We make plastic toys and sell them to toy shops. Our range has no toy that is two things at once, and buyers ask for one at a mid-range price.

We need a race car that a child changes by hand into a standing robot.

1. It is for children from four, for use indoors. Nothing is taken off to change it, and no tool is needed.
2. The car is a closed racer with a rear wing and four free wheels. It fits a tray of 265 x 110 x 80 mm, rolls on tables and hard floors, and clears them by at least 2 mm.
3. The robot is at least 215 mm tall to the top of its head. It stands unaided, also on a board tilted 8°, and it can sit, with its hips bent 90°.
4. One press of a finger, 20 N at most, makes a striking part of the change happen by itself within half a second. No batteries.
5. The control survives a hard press of 70 N.
6. Each hand holds our accessories, which have a 5 mm peg and weigh 20 g. A raised arm must not sag.
7. Net mass: 350 g.
8. It meets EN 71-1. A wheel stays on at a pull of 90 N.
9. We plan 100,000 a year at a factory cost of about US$9, packing excluded.
10. We are plastic moulders with a hand assembly line. Our tools open and pull only in straight lines, our presses have a straight ram, and we have no paint shop for whole panels.

# The design

## What the brief asks of the joints

x runs from the car's nose to its tail, z up from the ground.

The robot weighs about 3.6 N. That is little; what sizes the joints is posing and rough hands. The cases are an accessory at arm's length, a leg held out level, the stored thrust of the self-acting part, a 70 N press and a 90 N pull on a wheel.

## Which end of the car is up

| Choice | Taken | Rejected, and why |
|---|---|---|
| Feet | At the tail | At the nose: the front fenders are 66 mm long, the rear ones 95 mm, so a sliding leg would lose overlap |
| Longer legs | Shin slides 25 mm on the thigh | Folding knee: two 16.4 mm links side by side need 32.8 mm; 30.7 mm lie between the leg's inner face and the wheel well |
| Arms | The car's sides are the forearms | Arms under the canopy: the sides would then need hinges of their own |
| Nose | Link with two pins | One pin: turned over, the nose would strike the hood, which climbs to the windscreen |

The front pods become shoulders, the rear fenders shins and the tail blocks feet. The car's underside is the chest.

The legs' growth is the striking part. It is also needed: the wing's hinge ends at x = 238 mm and the soles lie at 234 mm, so with short legs the tail would touch the floor. The head slides out 25 mm. Crown to sole is then 259 − 19 = 240 mm.

## Throwing the legs out, and holding them

Each thigh holds a coil spring of 0.6 mm wire, 7 mm across. Its rate is 79,000 × 0.6⁴ / (8 × 6.4³ × 21) = 0.23 N/mm. Squeezed from 62 to 28 mm it pushes 7.9 N; with the leg out, 2.1 N. Even if all 75 g of a leg moved, the mean 5 N would need about 0.03 s.

A standing robot on one leg would push that leg in again, since 3.6 N exceeds 2.1 N. An acetal leaf therefore drops behind the thigh's end and holds an estimated 15 N. Thigh and shin still overlap by about 49 mm.

One rigid latch would make a child push both legs home together, against 16 N. Each leg gets its own hook and latches alone. A rocker lifts both hooks. At the middle of the finger paddle, 17.5 mm from the pivot, release takes 2 × (1.95 × 16 + 7.9 × 3.4 + 0.15 × 7.9 × 23.5) / 17.5 = 10 N: hook springs, thrust and friction. With the hooks lifted it is 11 N, and at the paddle's front edge, 10 mm from the pivot, about 19 N.

The rocker's tail lands on the cover's floor 31.5 mm behind the pivot. The paddle ends at 25 mm, so lengthwise a hard press always falls between two supports.

## Joints that stay where they are put

Clicks everywhere would be sure, but each adds a pawl and a spring. On the 13 other hinges that hold a pose, the neck aside, that is 26 more pieces, which weighs on the US$9. Shoulders and hips get clicks every 30°. Those 13 turn stiffly on knurled pins in a tight land, at an estimated 0.07 N·m per millimetre of land.

| Joint | Needs, N·m | Holds, N·m (estimate) |
|---|---|---|
| Shoulder | 0.02 × 9.81 × 0.104 + 0.054 × 9.81 × 0.05 = 0.047 | 0.22 |
| Elbow | 0.02 × 9.81 × 0.054 + 0.054 × 9.81 × 0.025 = 0.024 | 0.20 |
| Arm spread | 0.02 × 9.81 × 0.080 + 0.054 × 9.81 × 0.04 = 0.037 | 0.21 |
| Wrist | 0.02 × 9.81 × 0.012 = 0.002 | 0.10 |
| Hip | 0.075 × 9.81 × 0.09 = 0.066 | 0.22 |

Shoulders and hips run in the trunk's wall and in an inner rib. Play of 0.1 mm over 8.4 mm lets them tilt 0.7°. In the 1.8 mm wall alone it would be 3.2°, or 6 mm at the hand.

## Standing with a canopy on its back

Canopy and folded nose pull the robot backward. The soles are cut so that it leans 4° forward. With the centre of mass taken at 120 mm, that moves it 120 × tan 4° = 8 mm toward the toes. The toes fold down 86° to a stop, but the floor pushes them back up, so friction carries them: at worst 3.6 × 0.032 / 2 = 0.06 N·m an ankle, of an estimated 3 × 0.07 = 0.21.

## Pieces, materials and processes

| Family | Material and process | What it asks of the shape |
|---|---|---|
| Shells, limbs, wheels, trim | ABS, injection moulded | Walls about 1.8 mm, in the pods 2.5 mm, draft, tubs open to their seam |
| Shoulders, hip blocks, carriers, rocker, hooks, leaf springs | Acetal, injection moulded | Slides and bends without grease |
| Click pawls | Nylon (PA6), injection moulded | Runs on acetal lobes |
| Headlights, tail tip | Clear PC, injection moulded | Gates at hidden edges |
| 19 pins | Steel C10C, cold headed, nickel plated | Knurl at one end; wheel pins have a hollow tail |
| 8 coil springs | Spring steel, coiled | Seated at both ends |

At 100,000 a year moulds pay, and there are 77 moulded pieces. Colour comes from the plastic, so heels, sills and lips are separate pieces. Shoulders, upper arms and hip blocks are turned over for the other side and share a tool.

Bought parts are 38 equal tapping screws, 2.6 x 8, and one 5 x 1 O-ring that brakes the neck. There are no cables.

## Building it with straight rams and screwdrivers

1. Pin and close the forearms, then lay them with their carriers in the pods. The front wheels are riveted on before the pods close.
2. Close each thigh on its hip block and loose spring. Push it into the shin, whose blade squeezes the spring. Screw on the fender.
3. Join nose, link, hood, covers and release on the back. The wing's hinge lies behind its end plates, where a ram can reach the pin.
4. Lay head, arms, legs and pawls in the chest, and close the trunk with five screws from below.

Screws also open the toy for repair; the riveted wheels stay.

## Check against the brief

1. No tools, nothing taken off: met. Every moving piece stays attached. Age: to be tried by four-year-olds; pushing a leg in past its leaf takes an estimated 15 + 2 = 17 N.
2. Tray: met, 238 x 97 x 70 mm in 265 x 110 x 80 mm. Wheels: all four have 0.15 mm of play on their pins; rolling is to be tested. Ground clearance: met, 2.4 mm at the thumbs where 2 mm is asked; this is no car for carpet.
3. Height: met, 240 mm against 215 mm; the pods stand 13 mm above the crown. Sitting: **missed**; the hips bend 105°, but the fin's arm reaches 119 mm below them, and the folded wing 130 mm, so the tail meets the floor first. All of it that hangs lower than the seated legs, 51.1 − 18.5 = 33 mm below the hips, would have to fold up behind the back, on a hinge that cuts through cover, fin and release. That is dear, so I ask the buyer: would a seat on the edge of a box do, with the tail hanging behind, if the robot balances there? Standing at 8°: to be tested; the estimate is 11°.
4. Time: met by calculation, well under 0.5 s. Press: to be tested; 11 N at the paddle's middle, but about 19 N at its front edge, where a little more friction would pass the limit; if it does, that edge must be cut back.
5. Hard press: **missed**. The lever's strap bears it only at the paddle's middle: 4 mm thick, it sees 70 × 8.4 / (7 × 4² / 6) = 31.5 MPa, and ABS yields near 45; at 2.95 mm it would see 58. At the front edge, 11 mm off the strap's line, twist adds 70 × 11 / (0.24 × 7 × 4²) = 29 MPa of shear, in all √(31.5² + 3 × 29²) = 59 MPa. The rocker fails even at the middle. Its tail takes 39 N and its pivot 31 N, but the paddle's middle lies 14.7 mm to the left, so the left trunnion carries (70 × 14.7 − 39 × 2.4) / 16.4 + 31 / 2 = 73 N. At 3.2 mm across it sees 73 × 5.8 / (π × 3.2³ / 32) = 132 MPa, and acetal yields near 65. The control bears 35 N at most. Stouter trunnions alone would not do, since the rocker's narrow neck, which takes the same twist, is no stronger. What has to be worked out is a rest for the paddle on the left cover: high enough to spare strap and rocker, and low enough that a light press still frees the hooks.
6. Hands: the 4.85 mm slit hole grips the 5 mm peg, and the arm's joints have a reserve of four or more; grip, wear and the hold that creep leaves in the lands are to be tested.
7. Mass: **missed** slightly, about 365 g by estimate. The shells' walls, 1.8 mm and in the pods 2.5 mm, must give up 15 g; which of them can be thinner has to be worked out, and it costs some stiffness.
8. EN 71-1: to be tested. At 90 N the rolled tail, 3.6 mm over a 2.62 mm hole, presses on the ABS with 90 / 4.8 = 19 MPa. The glued tyre needs its own pull test.
9. Cost: not costed; tools, material and the assembly of 143 pieces have to be priced against the US$9 before release. Friction hinges, one screw size, shared tools and moulded colour serve it.
10. Straight tools and rams, no painted panels: met.

Trade-offs I accept:
- The knees do not bend.
- A hanging arm with its hand out must swing one click before it spreads, and must be out of the way before the leg spreads.
- The tight lands need their core pins fitted at the first shots.
- The release is the busiest small mechanism and needs a life test.

The model that follows still has the paddle without a rest, the heavy walls and the fixed tail. I will not free it for toolmaking until the control bears the 70 N press, the walls are changed, the cost is priced, and the robot either balances on a box and the buyer accepts that seat, or gets a folding tail.

design.py (build123d, millimetres) builds the pieces and their assembly, and ends with product, the parts list, where each made piece names the folder of its shop programs. Its other words: bodies: what moves as one, the first standing still; joins: how the copies of a body hold; joints: a tree, each at 0 in the pose drawn; stops: copies that meet at the end of a range; followers: pushed along until they touch; rolls: how it runs on the floor; springs: their two ends; order: each copy with the way it comes from, and how far; show: about six seconds of the product at work; along: threaded on before the wire is fixed; bends: pressed aside as the other moves; yearly: how many are made in a year; spec: the ratings, loads, sizes and flows of such a product; aside: pushed off its place meanwhile; drives: what moves each axis; tools: tool points with their payload; tolerances: datums, sizes and fits that matter, by piece. Part 1 of 3:

FILE: design.py
"""Transforming race car robot toy (Tobot GD"Speed"), drawn as the car.

x runs from nose to tail. As a robot it stands on its tail: its up is -x, and its chest is the car's underside.
Body panels are drawn in the car's frame, the right one first; pieces that are used several times have their own origin.
"""
from functools import cache
from itertools import accumulate
from math import atan2, copysign, cos, degrees, hypot, radians, sin, sqrt, tan

from build123d import *


# Moulding
WALL, DRAFT, RIB_DRAFT, PIN_DRAFT, SHUT_DRAFT = 1.8, 1, 0.7, 0.6, 4
GATE_ROOM = 0.45  # left clear for the scar of a gate
PLAY = 0.1  # a side at a face
ENGRAVED, GROOVE = 0.25, 0.6  # depth of panel lines and windows; width of a panel line
SMOOTH = -1
OVAL_TURNS = (-90, -50, -20, 0, 16, 32, 45, 58, 74, 90, 106, 122, 135, 148, 164, 180, 200, 230)

# Fasteners: one tapping screw throughout
SCREW_D, SCREW_L = 2.6, 8
PILOT_D, CLEAR_D, BOSS_D, WELL_D, TUBE_D, SCREW_FLOOR, COLLAR = 2.15, 2.9, 5.4, 5.4, 8, 1.4, 0.9
LUG_D, LUG_T, LUG_HOLE, LUG_OFF = 8.4, 2, BOSS_D + 0.25, SCREW_FLOOR + COLLAR  # an eye that is caught on a boss
CLAMPED_D, PEG_D, PEG_EYE, PEG_Z = 9.6, 3, 6, 10.5  # an eye that its screw clamps; a peg and its eye

# Hinge pins are solid: the knurl is fast in one piece, and the shank turns stiffly in a short land of the other
HIP_PIN_D, PIN_D, SMALL_PIN_D = 3, 2.5, 2
HIP_PIN_L, SHORT_PIN_L, LONG_PIN_L, ARM_PIN_L, NOSE_PIN_L = 14, 12, 24, 13.5, 21
GUIDE_PIN_L, GUIDE_KNURL_L = 27, 6  # its long knurl bears a push on the pin's nose
HEAD_RIM, HEAD_T, HEAD_SUNK, KNURL_L, KNURL = 0.7, 0.8, 0.9, 2.5, 0.2  # the knurl stands so much over the shank's diameter
FAST, TIGHT = 0.12, 0.08  # holes over and under the shank's diameter: the knurl bites 0.08, and the pin's round nose irons the land to size
SEAT_BAND, LAND_BAND, PIN_BAND = [-0.09, 0], [-0.04, 0.03], [-0.02, 0.02]  # limits on the diameters of a knurl's hole, a land and a pin
HIP_LAND, SPREAD_LAND, ELBOW_LAND, WRIST_LAND, ANKLE_LAND, NOSE_LAND, WING_LAND = 4, 3, 2.8, 1.4, 3, 2.4, 1.4  # a millimetre of land holds about 0.07 N m

# Wheels and ground
AXLE_Z, FRONT_X, REAR_X, TYRE_Y = 18.5, 51, 192, 40.1
TYRE_D, TYRE_W, RIM_D, SPOKES = 37, 8.2, 25, 10
WHEEL_PILOT = 4.6  # radius at which the tyre's web centres the hub
SPOKE_BACK = [(4, 3.8), (7.5, 4.8), (RIM_D / 2, 3.1)]
WHEEL_PIN_D, WHEEL_PIN_HEAD, WHEEL_PIN_GRIP, HUB_BACK, HUB_FRONT, HUB_PLAY = 4, 5.2, 2.6, 1, 5.6, 0.15
WHEEL_KNURL_L, TAIL_BORE, CURL_D, CURL_T, CURL_ROOM = 1.9, 1.8, 3.6, 0.35, 4.4  # a wheel pin's hollow tail is rolled over in a recess behind the well
WELL_Y, WELL_BACK, WELL_WALL = 39.2, 37.6, 1.4
FRONT_ARCH, REAR_ARCH = (50.5, 18.8, 39.6), (191.5, AXLE_Z, 41.5)
BELLY, SILL_TOP, SILL_Y, SILL_JOINT = 4, 7, 48.3, 137

# Canopy: rows of x, half width, top, widest line, bottom, fullness
DOME_ROWS = [(46, 6, 35.5, 27, 22, 2.6), (52, 9.5, 40.6, 27, 22, 2.6), (62, 16.3, 48.3, 27, 22, 2.6), (75, 20, 56.2, 27, 22, 2.6),
             (86, 21.2, 60, 27, 22, 2.6), (100, 21.8, 61.2, 27, 22, 2.6), (118, 21.4, 61.3, 27, 22, 2.6), (134, 20, 60.3, 27, 22, 2.5),
             (148, 17.3, 57.5, 28, 22, 2.3), (162, 13.8, 52.5, 30, 23, 2.2), (178, 10.5, 47.8, 33.5, 26, 2.1), (195, 8.2, 45.2, 36.5, 28.8, 2),
             (208, 7.7, 44.7, 37, 29.3, 2), (228, 7.6, 44.6, 37, 29.4, 2)]
DECK_ROWS = [(28, 13.5, 31.9, 20, 14, 6), (38, 14.8, 35.3, 20, 14, 6), (48, 16.8, 37.7, 20, 14, 5.5), (64, 20.6, 39.3, 20, 14, 5),
             (80, 24.3, 40, 20, 14, 5), (96, 25.3, 40.3, 20, 14, 5), (116, 25.3, 40.3, 20, 14, 5), (134, 23.3, 40.3, 20, 14, 5),
             (150, 20, 40.3, 20, 14, 5), (168, 15.5, 40, 20, 14, 5), (180, 12, 39, 20, 14, 5), (192, 5, 36, 20, 14, 5)]
SPINE_ROWS = [(105.3, 6.2, 66.4), (118, 5.4, 67), (132, 3.5, 67.7), (147, 1.9, 68.3)]  # x, half width, top
HOOD_X, CANOPY_SEAM, TAIL_X, TAIL_Z, COVER_RIM = 29.7, 93.5, 227, 37, 33.5
WINDOW_SILL, WINDOW_TOP, WINDOW_BAR, WINDOW_END = 39.8, 49.5, 99.5, 117
CANOPY_LINES = [((120.4, 30), (120.4, 60.5)), ((134.5, 60), (139, 46)), ((139, 46.2), (147, 33))]
HATCH = [(127, 50.4, 1), (133.5, 50.8, 1), (134.6, 41.2, 1), (128.4, 40.6, 1)]
DUCT = [(144.5, 48), (150.5, 44.6), (145.3, 43.6)]
SCOOP_X, SCOOP_Z, SCOOP_HALF, SCOOP_H = 89.5, 64.1, 6.7, 5
HOOD_SCREWS = [(71, 16.6), (71, -16.6)]
KEEL_SCREWS, FIN_SCREWS, COVER_SEAT = [(101, 38), (129.5, 38)], [(163.5, 44.6), (207, TAIL_Z)], 3.8
KEEL_HALF, KEEL_TOP, KEEL_HOLE = 1.55, 45, BOSS_D + 0.3  # the covers clamp the keel

# Nose: rows of x, half width at the top and low down, top, crown
NOSE_ROWS = [(1, 7.6, 8.6, 15.4, 0.5), (6, 8, 9.7, 20.3, 0.5), (11, 8.6, 11, 23.6, 0.5), (21, 10.4, 14, 29.3, 0.5), (30, 11.6, 16, 32.6, 0.5)]
NOSE_END, NOSE_RIM, NOSE_SLOPE, NOSE_SCREW, NOSE_SEAT, SPLITTER_Z, SPLITTER_TOP = 29.3, 13.4, 0.3, (16.5, 0), 15.3, 7.8, 10.8
NOSE_PIN, LINK_PIN, LINK_HALF, NOSE_PIN_Y = (25.5, 27.5), (37.8, 31.5), 6.7, 11.1
LINK_L = hypot(LINK_PIN[0] - NOSE_PIN[0], LINK_PIN[1] - NOSE_PIN[1])
LINK_RISE = degrees(atan2(LINK_PIN[1] - NOSE_PIN[1], LINK_PIN[0] - NOSE_PIN[0]))
END_PLATE_Y, PYLON_Y, NOSE_RIBS = 22, (4.8, 6.6), (8, 18.8)
VANES = [[(6.5, 7), (14.5, END_PLATE_Y - PLAY), (18.5, END_PLATE_Y - PLAY), (11, 7)], [(15.5, 9), (21.5, END_PLATE_Y - PLAY), (25, END_PLATE_Y - PLAY), (20, 9)]]

# Fin and wing
FIN_HALF, WING_X, WING_Z, WING_UNDER, WING_HALF, PLATE_Y = 1.1, 213.6, 61.8, 60, 43.2, 41.1
WING_PIN, KNUCKLE_R, KNUCKLE_HALF, CHEEK_Y, WING_PIN_SUNK, WING_STOP = (233.3, 54.4), 3.1, 3.5, 6.7, 0.5, 1.3  # behind the end plates, where a straight ram reaches the pin
FIN_SIDE = [(147.2, 55), (147.2, 68.3), (213.3, 69.2), (213.3, 56), (214, 43), (211.5, 42), (211.5, 32.8, 3), (202.5, 32.8, 3), (200, 39.2), (159.5, 39.2), (159.5, 50.5)]
END_PLATE = [(210.8, 70.3, 1), (229.5, 70.3, 1), (230.6, WING_Z), (230.4, 44.2, 1), (223, 44.2, 1), (220.5, 49, 2), (212.8, 55.5, 2), (210.6, WING_Z)]

# Trunk, head and clicks
TRUNK_X, TRUNK_TOP, CHEST_HALF, PELVIS_HALF, PELVIS_END, EAR_X, EAR_Y = 40.5, 27.8, 21, 8.5, 137, 36, 12.4
TRUNK_PLAN = [(TRUNK_X, CHEST_HALF, 2), (68.5, CHEST_HALF, 2), (73, 24.5, 3), (96, 24.5, 6), (108, 17, 3), (108, PELVIS_HALF, 0.6), (PELVIS_END, PELVIS_HALF, 2)]
TRUNK_EAR = [(TRUNK_X, EAR_Y, 0.6), (EAR_X, EAR_Y, 1.6), (EAR_X, CHEST_HALF, 2)]  # holds a screw, and backs the splitter
TRUNK_SCREWS, TRUNK_SEAT = [(41, 16.7), (41, -16.7), (82, 19), (82, -19), (131.5, 0)], 16.1
SHOULDER_X, HIP_X, HIP_Y = 53, 119.5, 17.3
SHOULDER_CAP, SHOULDER_SEAT = [(-13.5, -8.5, 8.4), (10, -8.5, 8.4), (10, 8.5, 8.4), (-13.5, 8.5, 8.4)], 26.6
# A shoulder or hip runs in two bearings, the trunk's wall and a rib; between them a sprung pawl rides on its lobes, and holds about 0.22 N m
JOURNAL_D, SPIGOT_D, JOURNAL_CORE, SHOULDER_CORE_END, HIP_CORE_END = 9.4, 7.4, 5, -3, -3.5
JOURNAL_END, CLICK_FRONT, CLICK_BACK, RIB_FRONT, SPIGOT_END, RIB_BACK = 0.1, -2.05, -6.85, -7.1, -8.4, -8.7  # along the axis, from the trunk's outer face
CLICKS, CLICK_R, LOBE_R, LOBE_FLANK = 12, 5.8, 1.4, 42
PAWL_R, PAWL_HALF, PAWL_BACK, PAWL_FLANK, PAWL_Y = 1.2, 2.5, 5.8, 40, (RIB_FRONT - WALL) / 2
PAWL_X = CLICK_R * cos(radians(180 / CLICKS)) + sqrt((LOBE_R + PAWL_R) ** 2 - (CLICK_R * sin(radians(180 / CLICKS))) ** 2)  # from the axis to the middle of its nose, in a notch
PAWL_LIFT = CLICK_R + LOBE_R + PAWL_R - PAWL_X
CLICK_SPRING = {"wire": 0.7, "outer": 4.6, "active_coils": 5, "free_length": 10.6, "fitted_length": 8}  # 21 N in a notch, 26 N on a lobe
CLICK_SEAT = PAWL_X + PAWL_BACK + CLICK_SPRING["fitted_length"]
CLICK_AXES = {"shoulder": (SHOULDER_X, CHEST_HALF, 1), "hip": (HIP_X, PELVIS_HALF, -1)}  # x, the trunk's face, and the way along x to the pawl
LEAF_FLANK, NOTCH_DEPTH, NOTCH_FLANK = 50, 0.6, 35  # the leaf of a slide holds 5 N, that of a knee 15 N
SLIDE_LEAF, KNEE_LEAF = (23, 4, 1.2, 0.8, 1.05), (21, 6.4, 1.4, 1, 0.95)  # length, width, thickness in the middle and at the ends, height of the nose
LEAF_BEARING, LEAF_GAP, LEAF_TIP, LEAF_NOSE_W = 1.2, 0.3, 0.3, 4
KNEE_LEAF_FEET = 1.2  # they keep the knee's leaf in its cradle when the leg is out, and the thigh covers only half of it
NECK_X, NECK_Z, NECK_D, HEAD_H, HEAD_HALF, HEAD_DEPTH, HEAD_STROKE, HEAD_SCREW, HALF_SEAT = 65, 16, 5, 21, 10.6, 8.2, 25, (-11, 0), 2.4
NECK_CORE, NECK_BORE, NECK_RING_X, RING_CORD = 2.4, 6.6, NECK_X - 1.2, 1  # the bore squeezes an O-ring by a fifth, which keeps the head where it is turned
RUNNER_X, RUNNER_HALF, RUNNER_T, RUNNER_PLAY, HEAD_LEAF, THUMB = 67.4, 12.1, 2.8, 0.15, (78.5, 9), (88, 95)
HEAD_LEAF_Z = NECK_Z - RUNNER_T / 2 - LEAF_GAP

# Front pods: rows of y, then x and z of eight points from the foot of the nose over the top to the back
POD_ROWS = [(29, 6.3, 2, 6.2, 14, 6.7, 26, 10.2, 35.5, 19.5, 41.2, 36, 44.9, 52, 45.3, 72, 39.8),
            (36, 6.6, 2, 7.8, 14, 8.7, 26, 12.2, 35.4, 20.8, 41.1, 36.4, 44.7, 52, 45.1, 71.9, 39.5),
            (41.3, 7, 2, 11.3, 14, 12.5, 26, 15.8, 35.2, 23.2, 40.9, 37, 44.4, 52, 44.8, 71.8, 39.2),
            (44.8, 7.6, 2, 15.5, 14, 17, 25.5, 20, 34.8, 26.3, 40.4, 38.3, 43.9, 53, 44.2, 71.7, 38.6),
            (46.7, 9, 2, 21.5, 14, 23, 25, 25, 33.6, 30, 39.3, 40.5, 42.9, 54, 43.1, 71.6, 37.8),
            (47.4, 13, 2, 27, 14, 28.5, 24, 30, 32, 34, 38, 43, 41.8, 55, 41.9, 71.5, 37)]
SKIRT = [(28, 1), (28, 14), (39, 11, 30), (50, 9.8), (50, 1)]
POD_SEAM, POD_INNER, POD_WALL, POD_SEAT = POD_ROWS[0][0], 26.7, 2.5, 29.8
POD_SCREWS, LID_PEG, LIP_PEGS = [(23.6, 30.2), (54.8, 33.5), (20, 14)], (65.5, 8.9, 2), [(26.8, 41.6)]  # pegs in a shell: x, and y of the eye
LAMP_SEAT, LAMP_BACK, INSET = 0.7, 28, 1.4
LENS = [(30.5, 15.5, 1.5), (41.5, 21.6, 3), (41.5, 38, 1.5), (29.7, 35.6, 1.5)]
LAMPS = [(37.1, 27, 6.8), (39, 34.4, 3.6), (35, 33.8, 2.6), (32.2, 30.4, 2.2), (32.9, 20.8, 2.6)]
LOUVRE = [(16, 30.3, 0.4), (25, 40.2, 2), (37, 42.2, 20), (52, 43, 0.5), (52, 30.8, 0.5)]
LOUVRE_SLOTS = [[(20.4 + k, 31.9), (27.4 + k, 38.9), (29.6 + k, 38.9), (22.6 + k, 31.9)] for k in (0, 3.6, 7.2)]
LOUVRE_WINDOW = [(17.9, 30.9), (27, 39.9), (39.3, 39.9), (30.2, 30.9)]

# Arms
ARM_Y, ARM_STROKE, SPREAD_X, ELBOW_X, WRIST, POD_LEAF_X, POD_LEAF_Y = 33.3, 19, 57.5, 84, (126, 18.2), 49, POD_SEAM + PLAY + SLIDE_LEAF[1] / 2
ARM_HALF, ARM_R, EYE_HALF, CARRIER_HALF, CARRIER_L = 4, 6.5, 3.2, 7, 30.5
CARRIER_R = (WELL_BACK - POD_SEAM) / 2 - PLAY
FIST_L, FIST_HALF, FIST_R, WRIST_HALF = 17.5, 5.2, 7, 2.2
FIST_SIDE = [(-FIST_L, -FIST_R, 3.5), (-4.4, -FIST_R, 1.5), (-4.4, FIST_R, 1.5), (-FIST_L, FIST_R, 3.5)]
FIST_TAB = (-8.4, -5.8, BELLY - 1.6 - WRIST[1])  # the thumb stands out under the car; pushed rearward, it swings the fist out
GRIP_X, GRIP_D, GRIP_SLIT = 11.7, 4.85, 2.4
ARM_SEAM, ARM_INNER, ARM_FRONT, ARM_END, SIDE_Y, FLANK_Y = 27.6, 25.8, 72.6, 131.6, 46.8, 43.3
SIDE_BLOCK = [(ARM_FRONT, 1), (ARM_FRONT, 39.2, 2), (84, 33.4, 8), (94.3, 33.2, 2), (95.3, 19, 8), (105.5, 12, 2.2), (104, 1)]
SIDE_FLANK = [(74, 1), (74, 35.5, 3), (ARM_END, 35.5, 3), (ARM_END, 1)]
FLANK_LEAN = (110, 30, 0.008, 0.005)
WINGLET = [(94, 32.9, 1.2), (105.5, 32.9, 3), (116, 25.6, 1.2), (94, 29.4, 1.2)]
STRAKE = [(111, 27.8), (114, 28), (131, 11), (131, 6), (128, 6), (126, 13)]
NUMBER_PANEL, FLANK_DUCT = [(75, 30.1, 1.2), (91.4, 30.8, 1.2), (92.6, 9.7, 1), (76.4, 9.2, 1)], [(115, 27.8), (128.8, 27.6), (122.5, 22.4)]
TOP_STEP, FILLER = [(76.5, ARM_SEAM - 1), (76.5, 33.8), (95, 30.8), (95, ARM_SEAM - 1)], (79.8, 30, 3.2)  # a raised wedge, with a round cap in it
ARM_SCREWS, ARM_SEAT, ARM_PIN_Y, SILL_PEGS = [(79.5, 29.3), (112, 29.3), (97.5, 12.5)], 29.3, 40.8, [(78.5, 42.4), (126, 39.2)]
FINGER_X = 103  # the sill is open from here, for a finger on the fist's thumb
SILL_RELIEF, SILL_RELIEF_Y = 1.3, 44.2  # under the fender the sill's tail is cut back, so that the knee swings past a hanging arm

# Legs
LEG_STROKE, THIGH_HALF, THIGH_T, THIGH_L, HIP_EYE = 25, 8.2, 7.6, 96.3, 4
THIGH_SCREWS, SPRING_X, BLADE_X, BLADE_T, BLADE_HALF, SLOT_END = [(13, 0), (91.2, 0)], 19, 47, 4, 2.2, 85.5  # from the hip
OVERTRAVEL, STOP_PEG_L = 0.5, 8.5  # a leg goes in so far past its hook; the fender's peg ends its way out
KNEE_LEAF_X, KNEE_LEAF_Y = HIP_X + THIGH_L - LEG_STROKE + 0.75, HIP_Y + THIGH_HALF + LEAF_GAP  # its nose drops behind the thigh's end
KNEE_X, KNEE_Y = 138.2, ARM_Y + FIST_HALF + 0.8  # the knee is cut back so far for the hanging fist
SHIN_X, SHIN_END, SHIN_INNER, SHIN_PLATE, SHIN_SEAM, SHIN_TOP, CALF_Y, FENDER_Y = 140.6, 227, 6.9, 30.5, 32.5, 28.4, 25, 45.7
FENDER_SIDE = [(132.3, 1), (132.3, 29, 4), (150, 50.3, 6), (182, 50.6, 20), (210, 40.5, 12), (SHIN_END, 40.7, 4), (SHIN_END, 1)]  # at the seam
FENDER_EDGE = [*FENDER_SIDE[:3], (171, 50, 8), (200, 40.7, 25), (SHIN_END, 39.9, 4), (SHIN_END, 1)]  # outboard, where it falls away under the wing
FENDER_LEAN = (170, 35, 0.0008, 0.002)
FLARE = [(160, 1), (161, 27, 20), (171, 44, 14), (194, 41.4, 25), (224, 33, 14), (225, 1)]
FENDER_LINES = [((172.5, 47.5), (164.3, 28)), ((164.3, 28.2), (162.8, 6))]
TOP_LINE = ((181.5, 30), (188.5, 46))  # across the top of the fender
VENT, CHANNEL, FENDER_RIB = [(138.9, 35.3), (144.2, 35.3), (144.2, 41), (138.9, 41)], (182, 33.8, 39.5), ((173.3, 33.6), (175.6, 41.6))
SHIN_SCREWS, SHIN_SEAT, HEEL_SCREW, HEEL_SEAT, SILL_POST = [(153, 40), (219, 32)], 32.9, (220.8, 17.5), 26.6, (150, 13)
LATCH_X, LATCH_FACE, LATCH_TOP, LATCH_Y, GUIDE_PIN, GUIDE_PIN_X = 141, 144.5, 33.2, 2.5, (21.5, 30.4), 134.8
PIN_WINDOW, PIN_BLOCK_END = [(143.2, 19.2, 0.5), (155, 19.2, 0.5), (155, 29, 0.5), (143.2, 29, 0.5)], GUIDE_PIN_X + GUIDE_PIN_L
SOCKET, SOCKET_Y = [(133.4, 26.8, 1), (LATCH_X - 0.6, 26.8, 0.5), (LATCH_X - 0.6, 35, 0.5), (133.4, 35, 1)], (18, 24.9)
SOCKET_D, FUNNEL_D = PIN_D + 0.3, 5  # the funnel catches a pin that is 2 off
SOLE_X, ANKLE, TOE_Y, TOE_HALF, TOE_L, HEEL_LUG = 234, (230.5, 7.5), 17.6, 8.5, 32, 5.6
LEAN, TREADS = 4, (16, 24, 32, 39.2)  # the robot stands leaning forward, against the weight of the canopy on its back
HEEL = [(4.5, BELLY), (4.5, 26, 1), (10, 28, 1), (12, 30, 2), (21, 30, 1), (22.5, 42.6, 2), (44, 42.6, 4), (47, 29, 1), (49.5, 27, 2), (49.5, 20, 2), (47.5, 18.5), (49, 17, 1), (48, 8, 2), (43, BELLY, 2)]

# Leg release: the lever's rocker lifts two hooks, each on a spring of its own
CATCH, CATCH_SPRING_X, CATCH_TOP, TRUNNION_D, LIFT_BAR = (168, 36.5), 152, 1.5, 3.2, (158, 161)
HOOK_Y, HOOK_HALF, HOOK_R, HOOK_BITE = 4.4, 1.8, 3, 2
LEVER_X, STEM, STEM_FOOT, LEVER_SCREW, CATCH_UNDER = 189, (181, -6.5, -1.3), 37, (185.2, -3.9), 34.5
CATCH_END, CATCH_END_UNDER = 199.5, 35.4  # the rocker's tail lands on the covers' floor behind the finger, and is the lever's stop
LEG_SPRING = {"wire": 0.6, "outer": 7, "active_coils": 21, "free_length": 62, "fitted_length": BLADE_X - SPRING_X}  # 7.9 N latched, 2.1 N out; free, it lies loose in its channel
CATCH_SPRING = {"wire": 0.4, "outer": 5, "active_coils": 8, "free_length": 14.5, "fitted_length": 8.5}

# ---------------------------------------------------------------- sketches and features
# A shape is a circle (u, v, diameter) or a list of corners (u, v), (u, v, radius) or (u, v, SMOOTH) for a point on a spline.
# X, Y and Z are the sketch planes: each puts (u, v) at the level w along its axis.

def X(u, v, w):
    return Vector(w, u, v)


def Y(u, v, w):
    return Vector(u, w, v)


def Z(u, v, w):
    return Vector(u, v, w)


def leaning(parting, x, z, along, upward):
    """Like Y, for a flank whose height over the parting grows by these shares a millimetre from (x, z)."""
    return lambda u, v, w: Vector(u, parting + (w - parting) * (1 + along * (u - x) + upward * (v - z)), v)


def rect(u0, u1, v0, v1, radius=0):
    return [(u0, v0, radius), (u1, v0, radius), (u1, v1, radius), (u0, v1, radius)]


def flipped(shape):
    """The shape at -v."""
    return (shape[0], -shape[1], shape[2]) if isinstance(shape, tuple) else [(p[0], -p[1], *p[2:]) for p in shape[::-1]]


def both(*shapes):
    return [*shapes, *map(flipped, shapes)]


def whole(half):
    """A plan from its half."""
    return half + flipped(half)


def strip(a, b, width):
    side = Vector(a[1] - b[1], b[0] - a[0]).normalized() * width / 2
    return [(p[0] + k * side.X, p[1] + k * side.Y) for p, k in ((a, 1), (b, 1), (b, -1), (a, -1))]


def circles(spots, diameter):
    return [(u, v, diameter) for u, v in spots]


def inset(shape, by, foot=False):
    """The shape made smaller all round; with foot, its closing edge stays."""
    if isinstance(shape, tuple):
        return (shape[0], shape[1], shape[2] - 2 * by)
    points, out = [Vector(p[0], p[1]) for p in shape], []
    hand = copysign(1, sum(a.cross(b).Z for a, b in zip(points, points[1:] + points[:1])))
    for k, p in enumerate(points):
        a, b = (p - points[k - 1]).normalized(), (points[(k + 1) % len(points)] - p).normalized()
        before, after = by * (not foot or k > 0), by * (not foot or k < len(points) - 1)
        bend = a.cross(b).Z
        p += (b * before - a * after) * hand / bend if abs(bend) > 1e-4 else Vector(-a.Y, a.X) * by * hand
        radius = shape[k][2] if len(shape[k]) > 2 else 0
        out.append((p.X, p.Y, max(radius - by * copysign(1, bend * hand), 0.2) if radius > 0 else radius))
    return out


def sketch(plane, level, shape):
    """The shape as a face at that level."""
    if isinstance(shape, tuple):
        u, v, diameter = shape
        centre = plane(u, v, level)
        seam = plane(u + 0.8, v + 0.6, level) - centre
        return Face(Wire.make_circle(diameter / 2, Plane(centre, x_dir=seam, z_dir=seam.cross(plane(u, v + 1, level) - centre))))
    points, radii = [plane(p[0], p[1], level) for p in shape], [p[2] if len(p) > 2 else 0 for p in shape]
    if set(radii) == {SMOOTH}:
        return Face(Wire([Edge.make_spline(points, periodic=True, parameters=list(range(len(points) + 1)))]))
    edges, run = [], []
    for k in [*range(len(points)), 0]:
        p, radius = points[k], radii[k]
        if radius == SMOOTH:
            run.append(p)
            continue
        a, b = (points[k - 1] - p).normalized(), (points[(k + 1) % len(points)] - p).normalized()
        half = radians(a.get_angle(b)) / 2
        enter, leave = p + a * radius / tan(half), p + b * radius / tan(half)
        if len(run) > 1:
            steps = [0, *accumulate(sqrt((q - o).length) for o, q in zip(run, run[1:] + [enter]))]
            edges.append(Edge.make_spline(run + [enter], parameters=[s / steps[-1] for s in steps]))
        elif run and (enter - run[0]).length > 1e-4:
            edges.append(Edge.make_line(run[0], enter))
        if radius and (k or not run):
            edges.append(Edge.make_three_point_arc(enter, p + (a + b).normalized() * radius * (1 / sin(half) - 1), leave))
        run = [leave]
    return Face(Wire(edges))


def flank(a, b):
    """The face between an edge and the same edge at the next level."""
    corners = [a @ 0, a @ 1, b @ 1, b @ 0]
    flat = a.geom_type == GeomType.LINE and abs((a % 0).cross(b @ 0 - a @ 0).dot(b % 0)) < 1e-8
    return Face(Wire.make_polygon(corners)) if flat else Shell.make_loft([Wire([a]), Wire([b])], ruled=True).face()


def prism(plane, start, end, shape, draft=DRAFT, edge=0, widest=None, far=None):
    """The shape drawn from start to end, with draft away from start (or from the level widest), and an edge radius at the end, where it may become the shape far."""
    widest = start if widest is None else widest
    levels = [start, widest, end] if min(start, end) < widest < max(start, end) else [start, end]
    faces = [sketch(plane, w, inset(far if far and w == end else shape, abs(w - widest) * tan(radians(draft)))) for w in levels]
    if draft:
        solid = Solid(Shell([faces[0], faces[-1], *(flank(*pair) for a, b in zip(faces, faces[1:]) for pair in zip(a.edges(), b.edges()))]))
    else:
        solid = Solid.extrude(faces[0], plane(0, 0, end) - plane(0, 0, start))
    if edge:
        solid = solid.fillet(edge, solid.faces().sort_by(lambda f: (f.center() - faces[-1].center()).length)[0].edges())
    return solid


def pad(plane, start, end, *shapes, within=None, outside=(), mode=Mode.ADD, **form):
    """Adds the shapes from start to end, as far as they lie within one body and outside others."""
    solids = [prism(plane, start, end, shape, **form) for shape in shapes]
    if within:
        solids = [part for solid in solids for part in solid.intersect(within).solids()]
    for other in outside:
        solids = [part for solid in solids for part in solid.cut(other).solids()]
    add(solids, mode=mode)


def pocket(plane, start, end, *shapes, **form):
    pad(plane, start, end, *shapes, mode=Mode.SUBTRACT, **form)


def hole(plane, start, end, *shapes):
    pocket(plane, start, end, *shapes, draft=0)


def trim(plane, start, end, shape, draft=0, **form):
    pad(plane, start, end, shape, mode=Mode.INTERSECT, draft=draft, **form)


def pin_hole(plane, mouth, end, spot, diameter):
    """A cored hole with a lead-in."""
    hole(plane, mouth, end, (*spot, diameter))
    way = copysign(1, end - mouth)
    pocket(plane, mouth - way * 0.01, mouth + way * 0.5, (*spot, diameter + 0.5), draft=30)


def knurl_hole(plane, face, end, spot, diameter, sunk=HEAD_SUNK):
    """The hole in which a pin is fast, with a recess for its head."""
    seat = face + copysign(sunk, end - face)
    hole(plane, face - copysign(1, end - face), seat, (*spot, diameter + 2 * HEAD_RIM + 0.3))
    pin_hole(plane, seat, end, spot, diameter + FAST)


def land_hole(plane, mouth, end, spot, diameter, land):
    """The hole that turns on a pin: clear of it, but for a tight land at the end."""
    way = copysign(1, end - mouth)
    pin_hole(plane, mouth, end - way * (land + 0.2), spot, diameter + FAST)
    pocket(plane, end - way * (land + 0.2), end - way * land, (*spot, diameter + FAST), draft=degrees(atan2((FAST + TIGHT) / 2, 0.2)))
    hole(plane, mouth, end, (*spot, diameter - TIGHT))


def screw_wells(plane, face, seat, spots, within=None):
    """Wells from the face down to the screws' seats; each has a collar that takes the boss of the other half."""
    way = copysign(1, seat - face)
    tip = seat + way * SCREW_FLOOR
    pad(plane, tip + way * COLLAR, face + way * 0.9, *circles(spots, TUBE_D), draft=-RIB_DRAFT, within=within)
    pocket(plane, seat, face - way, *circles(spots, WELL_D), draft=-RIB_DRAFT)
    pocket(plane, tip, tip + way * 2 * COLLAR, *circles(spots, BOSS_D + 0.2), draft=-5)
    hole(plane, seat, tip, *circles(spots, CLEAR_D))


def screw_bosses(plane, seat, root, spots, bottom, within=None):
    """Bosses from under the screws' seats back to the wall at root, cored to the level bottom."""
    tip = seat + copysign(SCREW_FLOOR, root - seat)
    pad(plane, tip, root, *circles(spots, BOSS_D), draft=-RIB_DRAFT, within=within)
    pocket(plane, tip, bottom, *circles(spots, PILOT_D), draft=PIN_DRAFT)


def upright_lug(spot, y, width=LUG_D, bore=LUG_HOLE):
    """An eye on a sill that sits on a boss or peg of the shell above it; it is LUG_T thick at its hole."""
    x, z = spot
    pad(Z, SILL_TOP - 1, z + width / 2, inset(rect(x - width / 2, x + width / 2, y, y + LUG_T), (SILL_TOP - 1 - z) * tan(radians(PIN_DRAFT))), draft=PIN_DRAFT)
    hole(Y, y - 1, y + LUG_T + 1, (x, z, bore))


def sill_eyes(spot, seat, pegs):
    """The eye that a screw clamps, and those that carry the sill's outer edge."""
    upright_lug(spot, seat + LUG_OFF, CLAMPED_D)
    for x, y in pegs:
        upright_lug((x, PEG_Z), y, PEG_EYE, PEG_D + 0.15)


def sill_seats(spot, seat, pegs, inside):
    """The shoulder of a shell's boss, on which the sill's eye is clamped, and the pegs for its other eyes."""
    pad(Y, seat + LUG_OFF + LUG_T, 48, (*spot, 7), draft=-RIB_DRAFT, within=inside, outside=[prism(Y, 30, 44.5, (*spot, 4), draft=0)])
    for x, y in pegs:
        pad(Y, y - 0.2, 48, (x, PEG_Z, PEG_D), draft=-PIN_DRAFT, within=inside)


def notch(u, v, way):
    """A slide's click notch in the face at v; way points into the piece."""
    half = (NOTCH_DEPTH + 0.5) / tan(radians(NOTCH_FLANK))
    return [(u - half, v - way * 0.5), (u, v + way * NOTCH_DEPTH), (u + half, v - way * 0.5)]


def eased(rows, count):
    """Rows of numbers at even steps, on curves through the given rows that never overshoot them."""
    steps = [max(abs(v - u) for u, v in zip(a, b)) for a, b in zip(rows, rows[1:])]
    rates = [[(v - u) / h for u, v in zip(a, b)] for a, b, h in zip(rows, rows[1:], steps)]
    slopes = [rates[0], *([2 * p * q / (p + q) if p * q > 0 else 0 for p, q in zip(a, b)] for a, b in zip(rates, rates[1:])), rates[-1]]
    for i in range(count):
        s, k = i * sum(steps) / (count - 1), 0
        while k < len(steps) - 1 and s > steps[k]:
            s, k = s - steps[k], k + 1
        t, h = s / steps[k], steps[k]
        yield [(1 + 2 * t) * (1 - t) ** 2 * a + t * (1 - t) ** 2 * h * p + t * t * (3 - 2 * t) * b + t * t * (t - 1) * h * q
               for a, b, p, q in zip(rows[k], rows[k + 1], slopes[k], slopes[k + 1])]


def hull(plane, sections):
    return Solid.make_loft([sketch(plane, level, shape).outer_wire() for level, shape in sections])


def oval_hull(rows, sink, count):
    """A body along x through rows (x, half width, top, widest line, bottom, fullness), sunk under its skin by sink."""
    rows, sections = list(eased(rows, count)), []
    for k, (x, half, top, mid, bottom, n) in enumerate(rows):
        a, b = rows[max(k - 1, 0)], rows[min(k + 1, count - 1)]
        side, crown = (sink * hypot(1, (b[i] - a[i]) / (b[0] - a[0])) for i in (1, 2))
        points = []
        for turn in map(radians, OVAL_TURNS):
            c, s = cos(turn), sin(turn)
            reach = (abs(c) ** n + abs(s) ** n) ** (-1 / n)
            points.append(((half - side) * reach * c, mid + reach * s * (top - mid - crown if s > 0 else mid - bottom - sink), SMOOTH))
        sections.append((x, points))
    return hull(X, sections)


def mirrored(piece):
    """The left piece from the right one."""
    with BuildPart() as left:
        add(piece)
        mirror(about=Plane.XZ, mode=Mode.REPLACE)
    return left.part


# ---------------------------------------------------------------- the skin; sink gives the same body so far under it

def pod_contour(numbers):
    points = list(zip(numbers[::2], numbers[1::2]))
    return [points[0], *((*p, SMOOTH) for p in points[1:-1]), points[-1], (points[-1][0], points[0][1])]


@cache
def pod_skin(sink=0):
    depth = POD_ROWS[-1][0] - POD_SEAM
    return hull(Y, [(POD_SEAM + (y - POD_SEAM) * (1 - sink / depth), inset(pod_contour(numbers), sink, foot=True)) for y, *numbers in eased(POD_ROWS, 10)])


@cache
def dome_skin(sink=0):
    return oval_hull(DOME_ROWS, sink, 24)


@cache
def deck_skin(sink=0):
    return oval_hull(DECK_ROWS, sink, 16)


@cache
def canopy_skin(sink):
    return dome_skin(sink).fuse(deck_skin(sink))


@cache
def nose_skin(sink=0):
    return hull(X, [(x, inset([(-foot, 10), (-half, top - crown, 1.5 + max(sink, 0)), (0, top + 0.1, 25), (half, top - crown, 1.5 + max(sink, 0)), (foot, 10)], sink * 1.15, foot=True))
                    for x, half, foot, top, crown in eased(NOSE_ROWS, 8)])


@cache
def side_skin(sink=0):
    """The block behind the front wheel, and the waisted flank behind it."""
    block = prism(Y, ARM_SEAM, SIDE_Y - sink, inset(SIDE_BLOCK, sink, foot=True), edge=max(1.4 - sink, 0))
    return block.fuse(prism(leaning(ARM_SEAM, *FLANK_LEAN), ARM_SEAM, FLANK_Y - sink, inset(SIDE_FLANK, sink, foot=True), edge=max(2.4 - sink, 0)))


@cache
def fender_skin(sink=0):
    return prism(leaning(SHIN_SEAM, *FENDER_LEAN), SHIN_SEAM, FENDER_Y - sink, inset(FENDER_SIDE, sink, foot=True), draft=2, edge=max(3 - sink, 0), far=inset(FENDER_EDGE, sink, foot=True))


@cache
def spine_skin(sink=0):
    return hull(X, [(x, inset([(-half - 0.8, 54), (-half, top - 0.2, 0.8 + sink), (0, top, 6), (half, top - 0.2, 0.8 + sink), (half + 0.8, 54)], sink, foot=True))
                    for x, half, top in SPINE_ROWS])


def over_sill(seam):
    """The room of a side shell over its sill, with draft from its seam outward."""
    return prism(Y, seam - 8, 55, rect(-10, 250, SILL_TOP - 0.08, 70), draft=0.6)


def over_nose_rim(low, high):
    """The room between two heights over the nose's sloping rim."""
    return prism(Y, -40, 40, [(x, NOSE_RIM + NOSE_SLOPE * x + h) for x, h in ((-25, low), (55, low), (55, high), (-25, high))], draft=0)


# ---------------------------------------------------------------- wheels

@cache
def make_tyre():
    tread, rim = TYRE_D / 2, RIM_D / 2 + GATE_ROOM
    with BuildPart() as tyre:
        section = [(WHEEL_PILOT, 0), (14, 0), (14.2, 5), (16.5, 5), (16.7, 0), (tread, 0, 0.8), (tread - 0.1, TYRE_W, 2.2), (15.6, TYRE_W), (15.4, TYRE_W - 0.3), (14.6, TYRE_W - 0.3),
                   (14.4, 7), (13.6, 6.8), (13.4, 6.1), (rim + 0.1, 5.9), (rim, 1.6), (WHEEL_PILOT + 0.05, 1.6)]
        revolve(sketch(Y, 0, section), Axis.Z)
    return tyre.part


@cache
def make_wheel_centre():
    rim, bore = RIM_D / 2, (WHEEL_PIN_D + HUB_PLAY) / 2
    with BuildPart() as centre:
        revolve(sketch(Y, 0, [(rim - 1, 1.6), (rim, 1.6), (rim, 4.4), (rim - 0.15, 5), (rim - 1, 5), (rim - 1.1, 3.6)]), Axis.Z)
        revolve(sketch(Y, 0, [(bore, HUB_BACK), (3.4, HUB_BACK), (3.5, 0.4), (WHEEL_PILOT - 0.3, 0.4), (WHEEL_PILOT - 0.05, 0.8), (WHEEL_PILOT, 1.6), (5.05, 1.6), (5, 4.3), (4.9, 6.8, 0.5), (3.3, 6.8, 0.3), (3.2, HUB_FRONT), (bore, HUB_FRONT)]), Axis.Z)
        spoke = prism(Z, 1.6, 7, rect(4.4, rim - 0.6, -0.85, 0.85), draft=3).intersect(prism(Y, -2, 2, [*SPOKE_BACK, (rim, 4.5), (7.5, 6.3, 4), (4, 5.2)], draft=0))
        with PolarLocations(0, SPOKES):
            add(spoke.solids())
    return centre.part


def wheel_well(arch, x, inside):
    pad(Y, WELL_BACK, 48, inset(arch, -WELL_WALL), draft=-RIB_DRAFT, within=inside)
    pocket(Y, WELL_Y, 50, arch, draft=-DRAFT)
    end = TYRE_Y + HUB_BACK - HUB_PLAY
    pad(Y, end, WELL_Y - 0.5, (x, AXLE_Z, 6.2), draft=-DRAFT)
    pin_hole(Y, end, WELL_BACK - 1, (x, AXLE_Z), PIN_D + FAST)
    pocket(Y, end - WHEEL_PIN_GRIP, WELL_BACK - 1, (x, AXLE_Z, CURL_ROOM), draft=-DRAFT)


# ---------------------------------------------------------------- trunk and head

def trunk_doors(face):
    """The head's door, and the bearings of shoulders and hips."""
    return [prism(Z, AXLE_Z, face - copysign(WALL, face - AXLE_Z), rect(TRUNK_X - 2, TRUNK_X + 3, -HEAD_HALF - 0.5, HEAD_HALF + 0.5)),
            *(prism(Y, -half - 1, half + 1, (x, AXLE_Z, JOURNAL_D + PLAY), draft=0) for x, half, _ in CLICK_AXES.values())]


def trunk_outline():
    return whole([*TRUNK_EAR, *TRUNK_PLAN[1:]])


def click_ribs(level, root, *plans):
    """The same ribs at all four clicks. A plan is its reach along x from the axis towards the pawl, and along y from the trunk's face."""
    pad(Z, level, root, *(shape for x, half, way in CLICK_AXES.values() for a, b, c, d in plans for shape in both(rect(x + way * a, x + way * b, half + c, half + d))), draft=-RIB_DRAFT)


def trunk_half(face):
    """A tub from the plane of the shoulder and hip axes to that face."""
    way = copysign(1, face - AXLE_Z)
    pad(Z, AXLE_Z, face, trunk_outline(), edge=1.2)
    pocket(Z, AXLE_Z, face - way * WALL, inset(whole(TRUNK_PLAN), WALL))
    add(trunk_doors(face), mode=Mode.SUBTRACT)


def inner_bearings():
    for x, half, _ in CLICK_AXES.values():
        for side in (1, -1):
            hole(Y, side * (half + RIB_BACK - 0.15), side * (half + CLICK_BACK), (x, AXLE_Z, SPIGOT_D + PLAY))


def leaf_cradle(plane, u, v, top, root, leaf, within=None, feet=0):
    """Two pillars from the level root that carry the ends of a leaf spring."""
    end, side, way = leaf[0] / 2, leaf[1] / 2, copysign(1, top - root)
    pad(plane, top, root, *(rect(u + k * (end - LEAF_BEARING), u + k * (end + 1.4), v - side - 1.2, v + side + 1.2) for k in (1, -1)), draft=-RIB_DRAFT, within=within)
    pocket(plane, top - way * (leaf[3] + feet), top + way * 0.5, rect(u - end - PLAY, u + end + PLAY, v - side - PLAY, v + side + PLAY), draft=-DRAFT)


@cache
def make_chest():
    rail = NECK_Z - RUNNER_T / 2 - RUNNER_PLAY
    with BuildPart() as chest:
        trunk_half(BELLY)
        pad(Z, BELLY + 0.5, BELLY - 1.2, *both([(44, 1.5, 1), (44, 17.5, 2), (58, 18, 3), (68, 11, 3), (62, 4, 2), (57, 1.5, 1)]), draft=25)  # breast plates
        pad(Z, BELLY + 0.5, BELLY - 0.8, *both(*(rect(x, x + 6, 4, 13 - k, 1.2) for k, x in enumerate((73, 81, 89)))), draft=25)  # ribs of the belly
        pad(Z, BELLY + 0.5, BELLY - 1, whole([(110, 6, 1), (122, 6, 2), (129, 2.5, 1)]), draft=25)  # belt buckle
        pad(Z, rail, BELLY + 1, *both(rect(TRUNK_X + 1, 98, HEAD_HALF + 0.6, RUNNER_HALF + 1.3)), draft=-RIB_DRAFT)
        pad(Z, AXLE_Z - 0.5, rail - 0.5, *both(rect(TRUNK_X + 1, 98, RUNNER_HALF + 0.2, RUNNER_HALF + 1.2)), draft=-RIB_DRAFT)
        click_ribs(AXLE_Z, BELLY + 1, (-10, CLICK_SEAT + 1, RIB_BACK, RIB_FRONT), (12.5, CLICK_SEAT + 1, 0.15 - WALL, -0.5))  # inner bearing, and the sides of the pawl's channel
        click_ribs(AXLE_Z - PAWL_HALF - PLAY, BELLY + 1, (8, CLICK_SEAT + 1, PAWL_Y - 0.6, PAWL_Y + 0.6), (7.6, 8.8, RIB_FRONT - 1, -1))  # its floor
        click_ribs(AXLE_Z + PAWL_HALF, BELLY + 1, (CLICK_SEAT + 0.05, CLICK_SEAT + 1.7, RIB_FRONT - 0.6, -0.7))  # seat of its spring
        inner_bearings()
        screw_wells(Z, BELLY, TRUNK_SEAT, TRUNK_SCREWS, within=prism(Z, AXLE_Z, BELLY, inset(trunk_outline(), 0.5)))
        leaf_cradle(Z, *HEAD_LEAF, HEAD_LEAF_Z, BELLY + 1, SLIDE_LEAF)
        pocket(Z, BELLY - 2, BELLY + WALL + 0.5, rect(THUMB[0] - HEAD_STROKE - 0.2, THUMB[1] + 0.2, -2.1, 2.1), draft=-DRAFT, widest=BELLY)
    return chest.part


def link_notch():
    """Room for the tail of the nose link."""
    return prism(Z, AXLE_Z, TRUNK_TOP + 1, rect(TRUNK_X - 2, TRUNK_X + 2.4, -LINK_HALF - 0.5, LINK_HALF + 0.5))


@cache
def make_back():
    with BuildPart() as back:
        trunk_half(TRUNK_TOP)
        add(link_notch(), mode=Mode.SUBTRACT)
        pad(Z, NECK_Z + RUNNER_T / 2 + RUNNER_PLAY, TRUNK_TOP - 1, *both(rect(TRUNK_X + WALL + 0.4, 98, HEAD_HALF + 0.5, RUNNER_HALF)), draft=-RIB_DRAFT)
        click_ribs(AXLE_Z, TRUNK_TOP - 1, (-10, 15, RIB_BACK - 0.3, RIB_FRONT))  # inner bearing
        click_ribs(AXLE_Z + PAWL_HALF + PLAY, TRUNK_TOP - 1, (8, 15, PAWL_Y - 0.6, PAWL_Y + 0.6), (7.6, 8.8, RIB_FRONT - 1, -1), (CLICK_SEAT - 0.6, CLICK_SEAT + 0.8, RIB_FRONT + 0.5, -WALL - 0.5))  # roof of pawl and spring
        inner_bearings()
        screw_bosses(Z, TRUNK_SEAT, TRUNK_TOP - 1, TRUNK_SCREWS, TRUNK_TOP - 1.4)
        hole(Z, TRUNK_TOP - 3, TRUNK_TOP + 1, *circles(HOOD_SCREWS, CLEAR_D))
        (front, z), (rear, _) = KEEL_SCREWS
        pad(Z, TRUNK_TOP - 0.5, KEEL_TOP, inset(rect(front - 6, rear + 6, -KEEL_HALF, KEEL_HALF), (TRUNK_TOP - 0.5 - z) * tan(radians(PIN_DRAFT))), draft=PIN_DRAFT)  # keel for the engine cover
        hole(Y, -2, 2, *circles(KEEL_SCREWS, KEEL_HOLE))
    return back.part


def click_room(face):
    """What lies inboard of the lobes' outer face, which has draft from the parting."""
    return prism(Z, -9, 9, rect(-9, 9, face - 30, face + CLICK_FRONT), widest=0)


def click_journal(face, core_end):
    """Two journals and the lobes between them, inward along y from the trunk's face."""
    half = 180 / CLICKS
    slant = cos(radians(LOBE_FLANK + half))
    tooth = (((CLICK_R * slant + LOBE_R) / cos(radians(LOBE_FLANK)), 0, 0.5), (CLICK_R + LOBE_R / slant, half, LOBE_R))
    star = [(r * cos(radians(2 * k * half + a)), r * sin(radians(2 * k * half + a)), corner) for k in range(CLICKS) for r, a, corner in tooth]
    pad(Y, face, face + CLICK_BACK, star, draft=0, within=click_room(face))
    pad(Y, face + JOURNAL_END + 0.3, face + CLICK_FRONT - 1, (0, 0, JOURNAL_D), draft=0)
    pad(Y, face + CLICK_BACK, face + SPIGOT_END, (0, 0, SPIGOT_D), draft=0, edge=0.2)
    pocket(Y, face + SPIGOT_END, core_end, (0, 0, JOURNAL_CORE))


@cache
def make_click_pawl():
    """Its origin is the middle of its nose, and its spring stands on +x."""
    apex = -PAWL_R / sin(radians(PAWL_FLANK))
    shoulder = apex + PAWL_HALF / tan(radians(PAWL_FLANK))
    with BuildPart() as pawl:
        pad(Y, -PAWL_HALF, PAWL_HALF, [(apex, 0, PAWL_R), (shoulder, -PAWL_HALF), (PAWL_BACK, -PAWL_HALF), (PAWL_BACK, PAWL_HALF), (shoulder, PAWL_HALF)], draft=0)
        for side in (1, -1):
            pocket(Y, side * PAWL_HALF, side * 0.7, rect(shoulder + 0.4, PAWL_BACK - 1.3, -1.3, 1.3, 0.4), draft=3)
        pad(X, PAWL_BACK, PAWL_BACK + 1.5, (0, 0, CLICK_SPRING["outer"] - 2 * CLICK_SPRING["wire"] - 0.2), draft=10)
    return pawl.part


def leaf_spring(length, width, middle, ends, nose, feet=0):
    """A leaf that tapers for even strain, with a nose on its upper face, z = 0. The nose is drawn into its notch by its preload."""
    end, apex = length / 2, nose + LEAF_TIP * (1 / cos(radians(LEAF_FLANK)) - 1)
    half, foot = [(end, 0), (end, -ends), (end - LEAF_BEARING - 0.2, -ends)], apex / tan(radians(LEAF_FLANK))
    with BuildPart() as leaf:
        pad(Y, -width / 2, width / 2, [*half, (0, -middle), *((-u, v) for u, v in half[::-1])], draft=0)
        pad(Y, -LEAF_NOSE_W / 2, LEAF_NOSE_W / 2, [(-foot, 0), (foot, 0), (0, apex, LEAF_TIP)], draft=0)
        if feet:  # tapered, so that they rock freely as the leaf bends
            heel = end - LEAF_BEARING - 0.2
            pad(Y, -width / 2, width / 2, *([(k * u, v) for u, v in ((end, -ends), (end - 0.2, -ends - feet), (heel, -ends - feet), (heel - 0.2, 0.2 - ends))] for k in (1, -1)), draft=0)
        hole(Z, -2 - feet, 1, rect(end - GATE_ROOM, end + 1, 0.9 - width / 2, width / 2 - 0.9))  # recess for the gate
    return leaf.part


@cache
def make_knee_spring():
    return leaf_spring(*KNEE_LEAF, feet=KNEE_LEAF_FEET)


@cache
def make_slide_spring():
    return leaf_spring(*SLIDE_LEAF)


def head_skin(way, sink=0):
    return prism(Z, 0, way * (HEAD_DEPTH - sink), inset(whole([(-HEAD_H, HEAD_HALF, 8), (0, HEAD_HALF, 6)]), sink), draft=10, edge=3.5 - sink)


def head_half(way):
    add(head_skin(way))
    add(head_skin(way, WALL), mode=Mode.SUBTRACT)
    hole(X, -WALL - 1, 1, (0, 0, NECK_BORE))

@cache
def make_face():
    with BuildPart() as face:
        head_half(-1)
        pad(Z, -5.5, -9.3, [(-20, 0), (-17.5, 1.8), (-18.5, 6.5), (-14.5, 5), (-12.8, 0), (-14.5, -5), (-18.5, -6.5), (-17.5, -1.8)], draft=5, outside=[prism(Z, 0, -7, rect(-19, -2, -8, 8), draft=12)])  # crest
        pocket(Z, -9, -7.5, whole([(-12, 0.8), (-13.2, 6), (-10.2, 5.5), (-9.3, 0.8)]), draft=10)  # visor
        pad(Z, -7.5, -9.2, whole([(-8.5, 1), (-7.5, 4.3), (-4, 3.6), (-2.8, 1.4)]), draft=20)  # mouth guard
        screw_bosses(Z, HALF_SEAT, -7, [HEAD_SCREW], -6.2)
    return face.part


@cache
def make_helmet():
    with BuildPart() as helmet:
        head_half(1)
        pad(Z, 7.5, 9.3, *both(rect(-16.5, -5, 3.4, 5.2)), draft=10)  # fins
        screw_wells(Z, HEAD_DEPTH, HALF_SEAT, [HEAD_SCREW])
    return helmet.part


@cache
def make_head_carrier():
    under, last = NECK_Z - RUNNER_T / 2, HEAD_LEAF[0] + HEAD_STROKE
    with BuildPart() as carrier:
        pad(Z, under, under + RUNNER_T, [(RUNNER_X, -RUNNER_HALF), (THUMB[1], -RUNNER_HALF), (THUMB[1], 8.3), (last + 2, 8.3), (last + 2, RUNNER_HALF), (RUNNER_X, RUNNER_HALF)], widest=NECK_Z)
        pad(X, NECK_X - 3.5, RUNNER_X + 2, (0, NECK_Z, NECK_D), draft=0)
        pad(X, NECK_X - WALL - 2.2, NECK_X - WALL - 1.2, (0, NECK_Z, NECK_D + 3), draft=0)  # flange inside the head
        pad(X, NECK_X - WALL - 1.2, NECK_X - WALL - 0.7, (0, NECK_Z, NECK_D + 3), draft=60)
        for root, way in ((NECK_X - WALL - 1.2, -1), (NECK_X + 1, 1)):  # lands beside the ring's groove
            pad(X, root, NECK_RING_X + way * (RING_CORD / 2 + PLAY), (0, NECK_Z, NECK_BORE - 2 * PLAY), draft=0)
        pad(X, NECK_X + PLAY, RUNNER_X + 0.5, (0, NECK_Z, NECK_D + 3.4), draft=0)  # collar under it
        pad(Z, under + 0.5, BELLY - 1.5, rect(THUMB[0], THUMB[1] - PLAY, -1.9, 1.9), draft=RIB_DRAFT)  # thumb slide
        hole(Y, HEAD_LEAF[1] - 2.3, RUNNER_HALF + 1, notch(HEAD_LEAF[0], under, 1), notch(last, under, 1))
        pocket(X, NECK_X - WALL - 2.3, RUNNER_X + 0.5, (0, NECK_Z, NECK_CORE), draft=PIN_DRAFT)
    return carrier.part


@cache
def make_neck_ring():
    with BuildPart() as ring:
        Torus((NECK_D + RING_CORD) / 2, RING_CORD / 2)
    return ring.part


# ---------------------------------------------------------------- nose

def pin_windows(pin):
    return [prism(Z, pin[1], pin[1] + 8, shape, draft=-DRAFT) for shape in both(rect(pin[0] - 1.3, pin[0] + 1.3, 8.1, 9.6))]


def nose_hinge_half(pin, reach, inside):
    """Pin hole through a pair of cheeks and their round bosses, with the windows above it."""
    for side in (1, -1):
        pad(Y, side * (NOSE_PIN_Y - 1.2), side * reach, (*pin, BOSS_D + 0.2), draft=3, edge=0.3, outside=[inside])
        pocket(Y, side * NOSE_PIN_Y, side * 18, (*pin, SMALL_PIN_D + 2 * HEAD_RIM + 0.1), draft=-DRAFT)
        pin_hole(Y, side * NOSE_PIN_Y, 0, pin, SMALL_PIN_D + FAST)
    add(pin_windows(pin), mode=Mode.SUBTRACT)


@cache
def make_nose():
    x, z = NOSE_PIN
    with BuildPart() as nose:
        add(nose_skin())
        trim(Z, 10, 40, [(2.2, 0, 14), (4, 9, 1), (10, 20), (HOOD_X + 0.25, 20), (HOOD_X + 0.25, -20), (10, -20), (4, -9, 1)], draft=DRAFT)
        pad(Z, 10, 30, *both(*VANES), draft=0, within=over_nose_rim(-1, 1.6))
        pocket(Z, 10, 40, rect(4.6, x - 3.6, -15, 15), within=nose_skin(WALL))
        pocket(Z, 10, z - 2.2, *both(rect(x - 6, NOSE_END - 1.1, LINK_HALF + 1.5, 20)), within=nose_skin(WALL))
        pad(Z, 12, 30, *(rect(rib, rib + 1.2, -16, 16) for rib in NOSE_RIBS), draft=-RIB_DRAFT, within=nose_skin(WALL / 2))  # the splitter's pylons bear on these
        add(over_nose_rim(0, 30), mode=Mode.INTERSECT)
        pocket(Z, 15, 40, rect(x - 4.2, 35, -LINK_HALF - PLAY, LINK_HALF + PLAY), draft=-RIB_DRAFT, widest=z)
        pocket(Z, 35, 20, whole([(10.6, 4.2, 1.5), (20.4, 6, 0.5)]), outside=[nose_skin(0.4)])  # sunk panel
        screw_bosses(Z, NOSE_SEAT, 30, [NOSE_SCREW], 24.5, within=nose_skin(WALL / 2))
        nose_hinge_half(NOSE_PIN, 12.3, nose_skin(WALL / 2))
    return nose.part


@cache
def make_splitter():
    outer = END_PLATE_Y + 1.7
    link_underside = [(x, NOSE_PIN[1] + (x - NOSE_PIN[0]) * tan(radians(LINK_RISE)) - 3.25) for x in (31, 26)]
    with BuildPart() as splitter:
        pad(Z, SPLITTER_Z, SPLITTER_TOP, [(-1.2, 0, 14), (3.4, 9, 20), (12, outer + 0.4, 3), (NOSE_END, outer + 0.4, 1), (NOSE_END, -outer - 0.4, 1), (12, -outer - 0.4, 3), (3.4, -9, 20)], edge=0.5)
        pad(Z, SPLITTER_TOP - 1, 28, *both(rect(13.5, 26.5, END_PLATE_Y - 0.2, outer)), draft=RIB_DRAFT,
            within=prism(Y, -30, 30, [(12, 5), (12, 19.8), (25, 27.3, 1), (30, 27.3), (30, 5)], draft=0))
        pad(Z, SPLITTER_TOP - 1, 22.5, *both(rect(6, 28.5, *PYLON_Y)), draft=RIB_DRAFT, outside=[over_nose_rim(0, 30)])  # pylons
        pad(Z, SPLITTER_Z, SPLITTER_TOP - 0.5, *both(rect(NOSE_END - 1, EAR_X + 0.1, EAR_Y + 1, CHEST_HALF - 1.5, 0.5)))  # prongs take a bump to the chest
        pad(Z, SPLITTER_TOP - 1, 27, rect(27.5, NOSE_END - 0.2, -6.4, 6.4), draft=RIB_DRAFT, within=prism(Y, -8, 8, [(26, 5), (31, 5), *link_underside], draft=0))  # stop under the link
        screw_wells(Z, SPLITTER_Z, NOSE_SEAT, [NOSE_SCREW])
    return splitter.part


@cache
def make_nose_link():
    """The ribbed yellow panel: its origin is the nose's pin, and the hood's pin lies on +x."""
    side = [(-2.9, -3, 2.9), (-3.6, 3.2, 2), (LINK_L + 4.7, 3.2, 0.8), (LINK_L + 4.7, 0), (LINK_L + 2, -3, 2)]
    with BuildPart() as link:
        pad(Z, -4, 4, rect(-3.7, LINK_L + 4.8, -LINK_HALF, LINK_HALF, 1.2), widest=0, within=prism(Y, -8, 8, side, draft=0))
        pocket(Z, -4, 1, rect(2.6, LINK_L - 2.6, -LINK_HALF + WALL, LINK_HALF - WALL, 0.5))
        pocket(Z, 4, 2.7, rect(-1.4, 2.2, -5.3, 5.3, 0.5), rect(3.2, 6.8, -5.3, 5.3, 0.5), rect(7.8, LINK_L + 3.2, -5.3, 5.3, 1), draft=15, widest=3.2)
        for u in (0, LINK_L):
            land_hole(Y, LINK_HALF, -LINK_HALF, (u, 0), SMALL_PIN_D, NOSE_LAND)
    return link.part


# ---------------------------------------------------------------- canopy, fin and wing

def canopy_shell(limits, room):
    """Dome and deck within the limits, hollow within the room."""
    add([skin.intersect(limits).solids()[0] for skin in (dome_skin(), deck_skin())])
    add([skin.intersect(room).solids()[0] for skin in (dome_skin(WALL), deck_skin(WALL))], mode=Mode.SUBTRACT)


def hood_limits():
    return prism(Z, TRUNK_TOP, 70, rect(HOOD_X, CANOPY_SEAM, -30, 30), draft=RIB_DRAFT)


@cache
def make_hood():
    x, z = LINK_PIN
    brow = dome_skin(ENGRAVED / 2).intersect(sketch(Z, WINDOW_TOP, rect(40, 200, -30, 30))).face()
    roof = Solid.extrude(brow.translate((0, 0, -3)), (0, 0, 6))
    with BuildPart() as hood:
        canopy_shell(hood_limits(), prism(Z, 24, 70, rect(HOOD_X + WALL, 100, -30, 30)))
        pad(Z, TRUNK_TOP, 45, rect(HOOD_X + 1, 47, -LINK_HALF - WALL, LINK_HALF + WALL), rect(x - 2.6, x + 2.6, -15, 15), draft=-RIB_DRAFT, within=deck_skin(WALL / 2))
        pocket(Z, 25, 45, [(25, -LINK_HALF - PLAY), (44.5, -LINK_HALF - PLAY), (45.4, 0, 20), (44.5, LINK_HALF + PLAY), (25, LINK_HALF + PLAY)], draft=-RIB_DRAFT, widest=z)
        pocket(Z, WINDOW_SILL, WINDOW_TOP + 2, rect(47, 100, -30, 30), draft=0, outside=[dome_skin(ENGRAVED), roof])  # windscreen
        pad(Z, 55, SCOOP_Z - SCOOP_H / 2 - PLAY, rect(SCOOP_X, CANOPY_SEAM - 0.5, -6.2, 6.2), outside=[dome_skin(WALL / 2)])  # seat of the scoop
        screw_bosses(Z, TRUNK_TOP - SCREW_FLOOR, 55, HOOD_SCREWS, 36, within=canopy_skin(WALL / 2))
        nose_hinge_half(LINK_PIN, 14.6, deck_skin(WALL / 2))
    return hood.part


def cover_side():
    front = CANOPY_SEAM + 0.2
    return [(front, TRUNK_TOP - 0.2), (106, TRUNK_TOP - 0.2), (111, COVER_RIM), (196, COVER_RIM), (199, 26), (TAIL_X, 26), (TAIL_X, 72), (front, 72)]


def cover_limits():
    """What each half of the engine cover keeps of the canopy."""
    return prism(Y, 0, 30, cover_side(), draft=RIB_DRAFT)
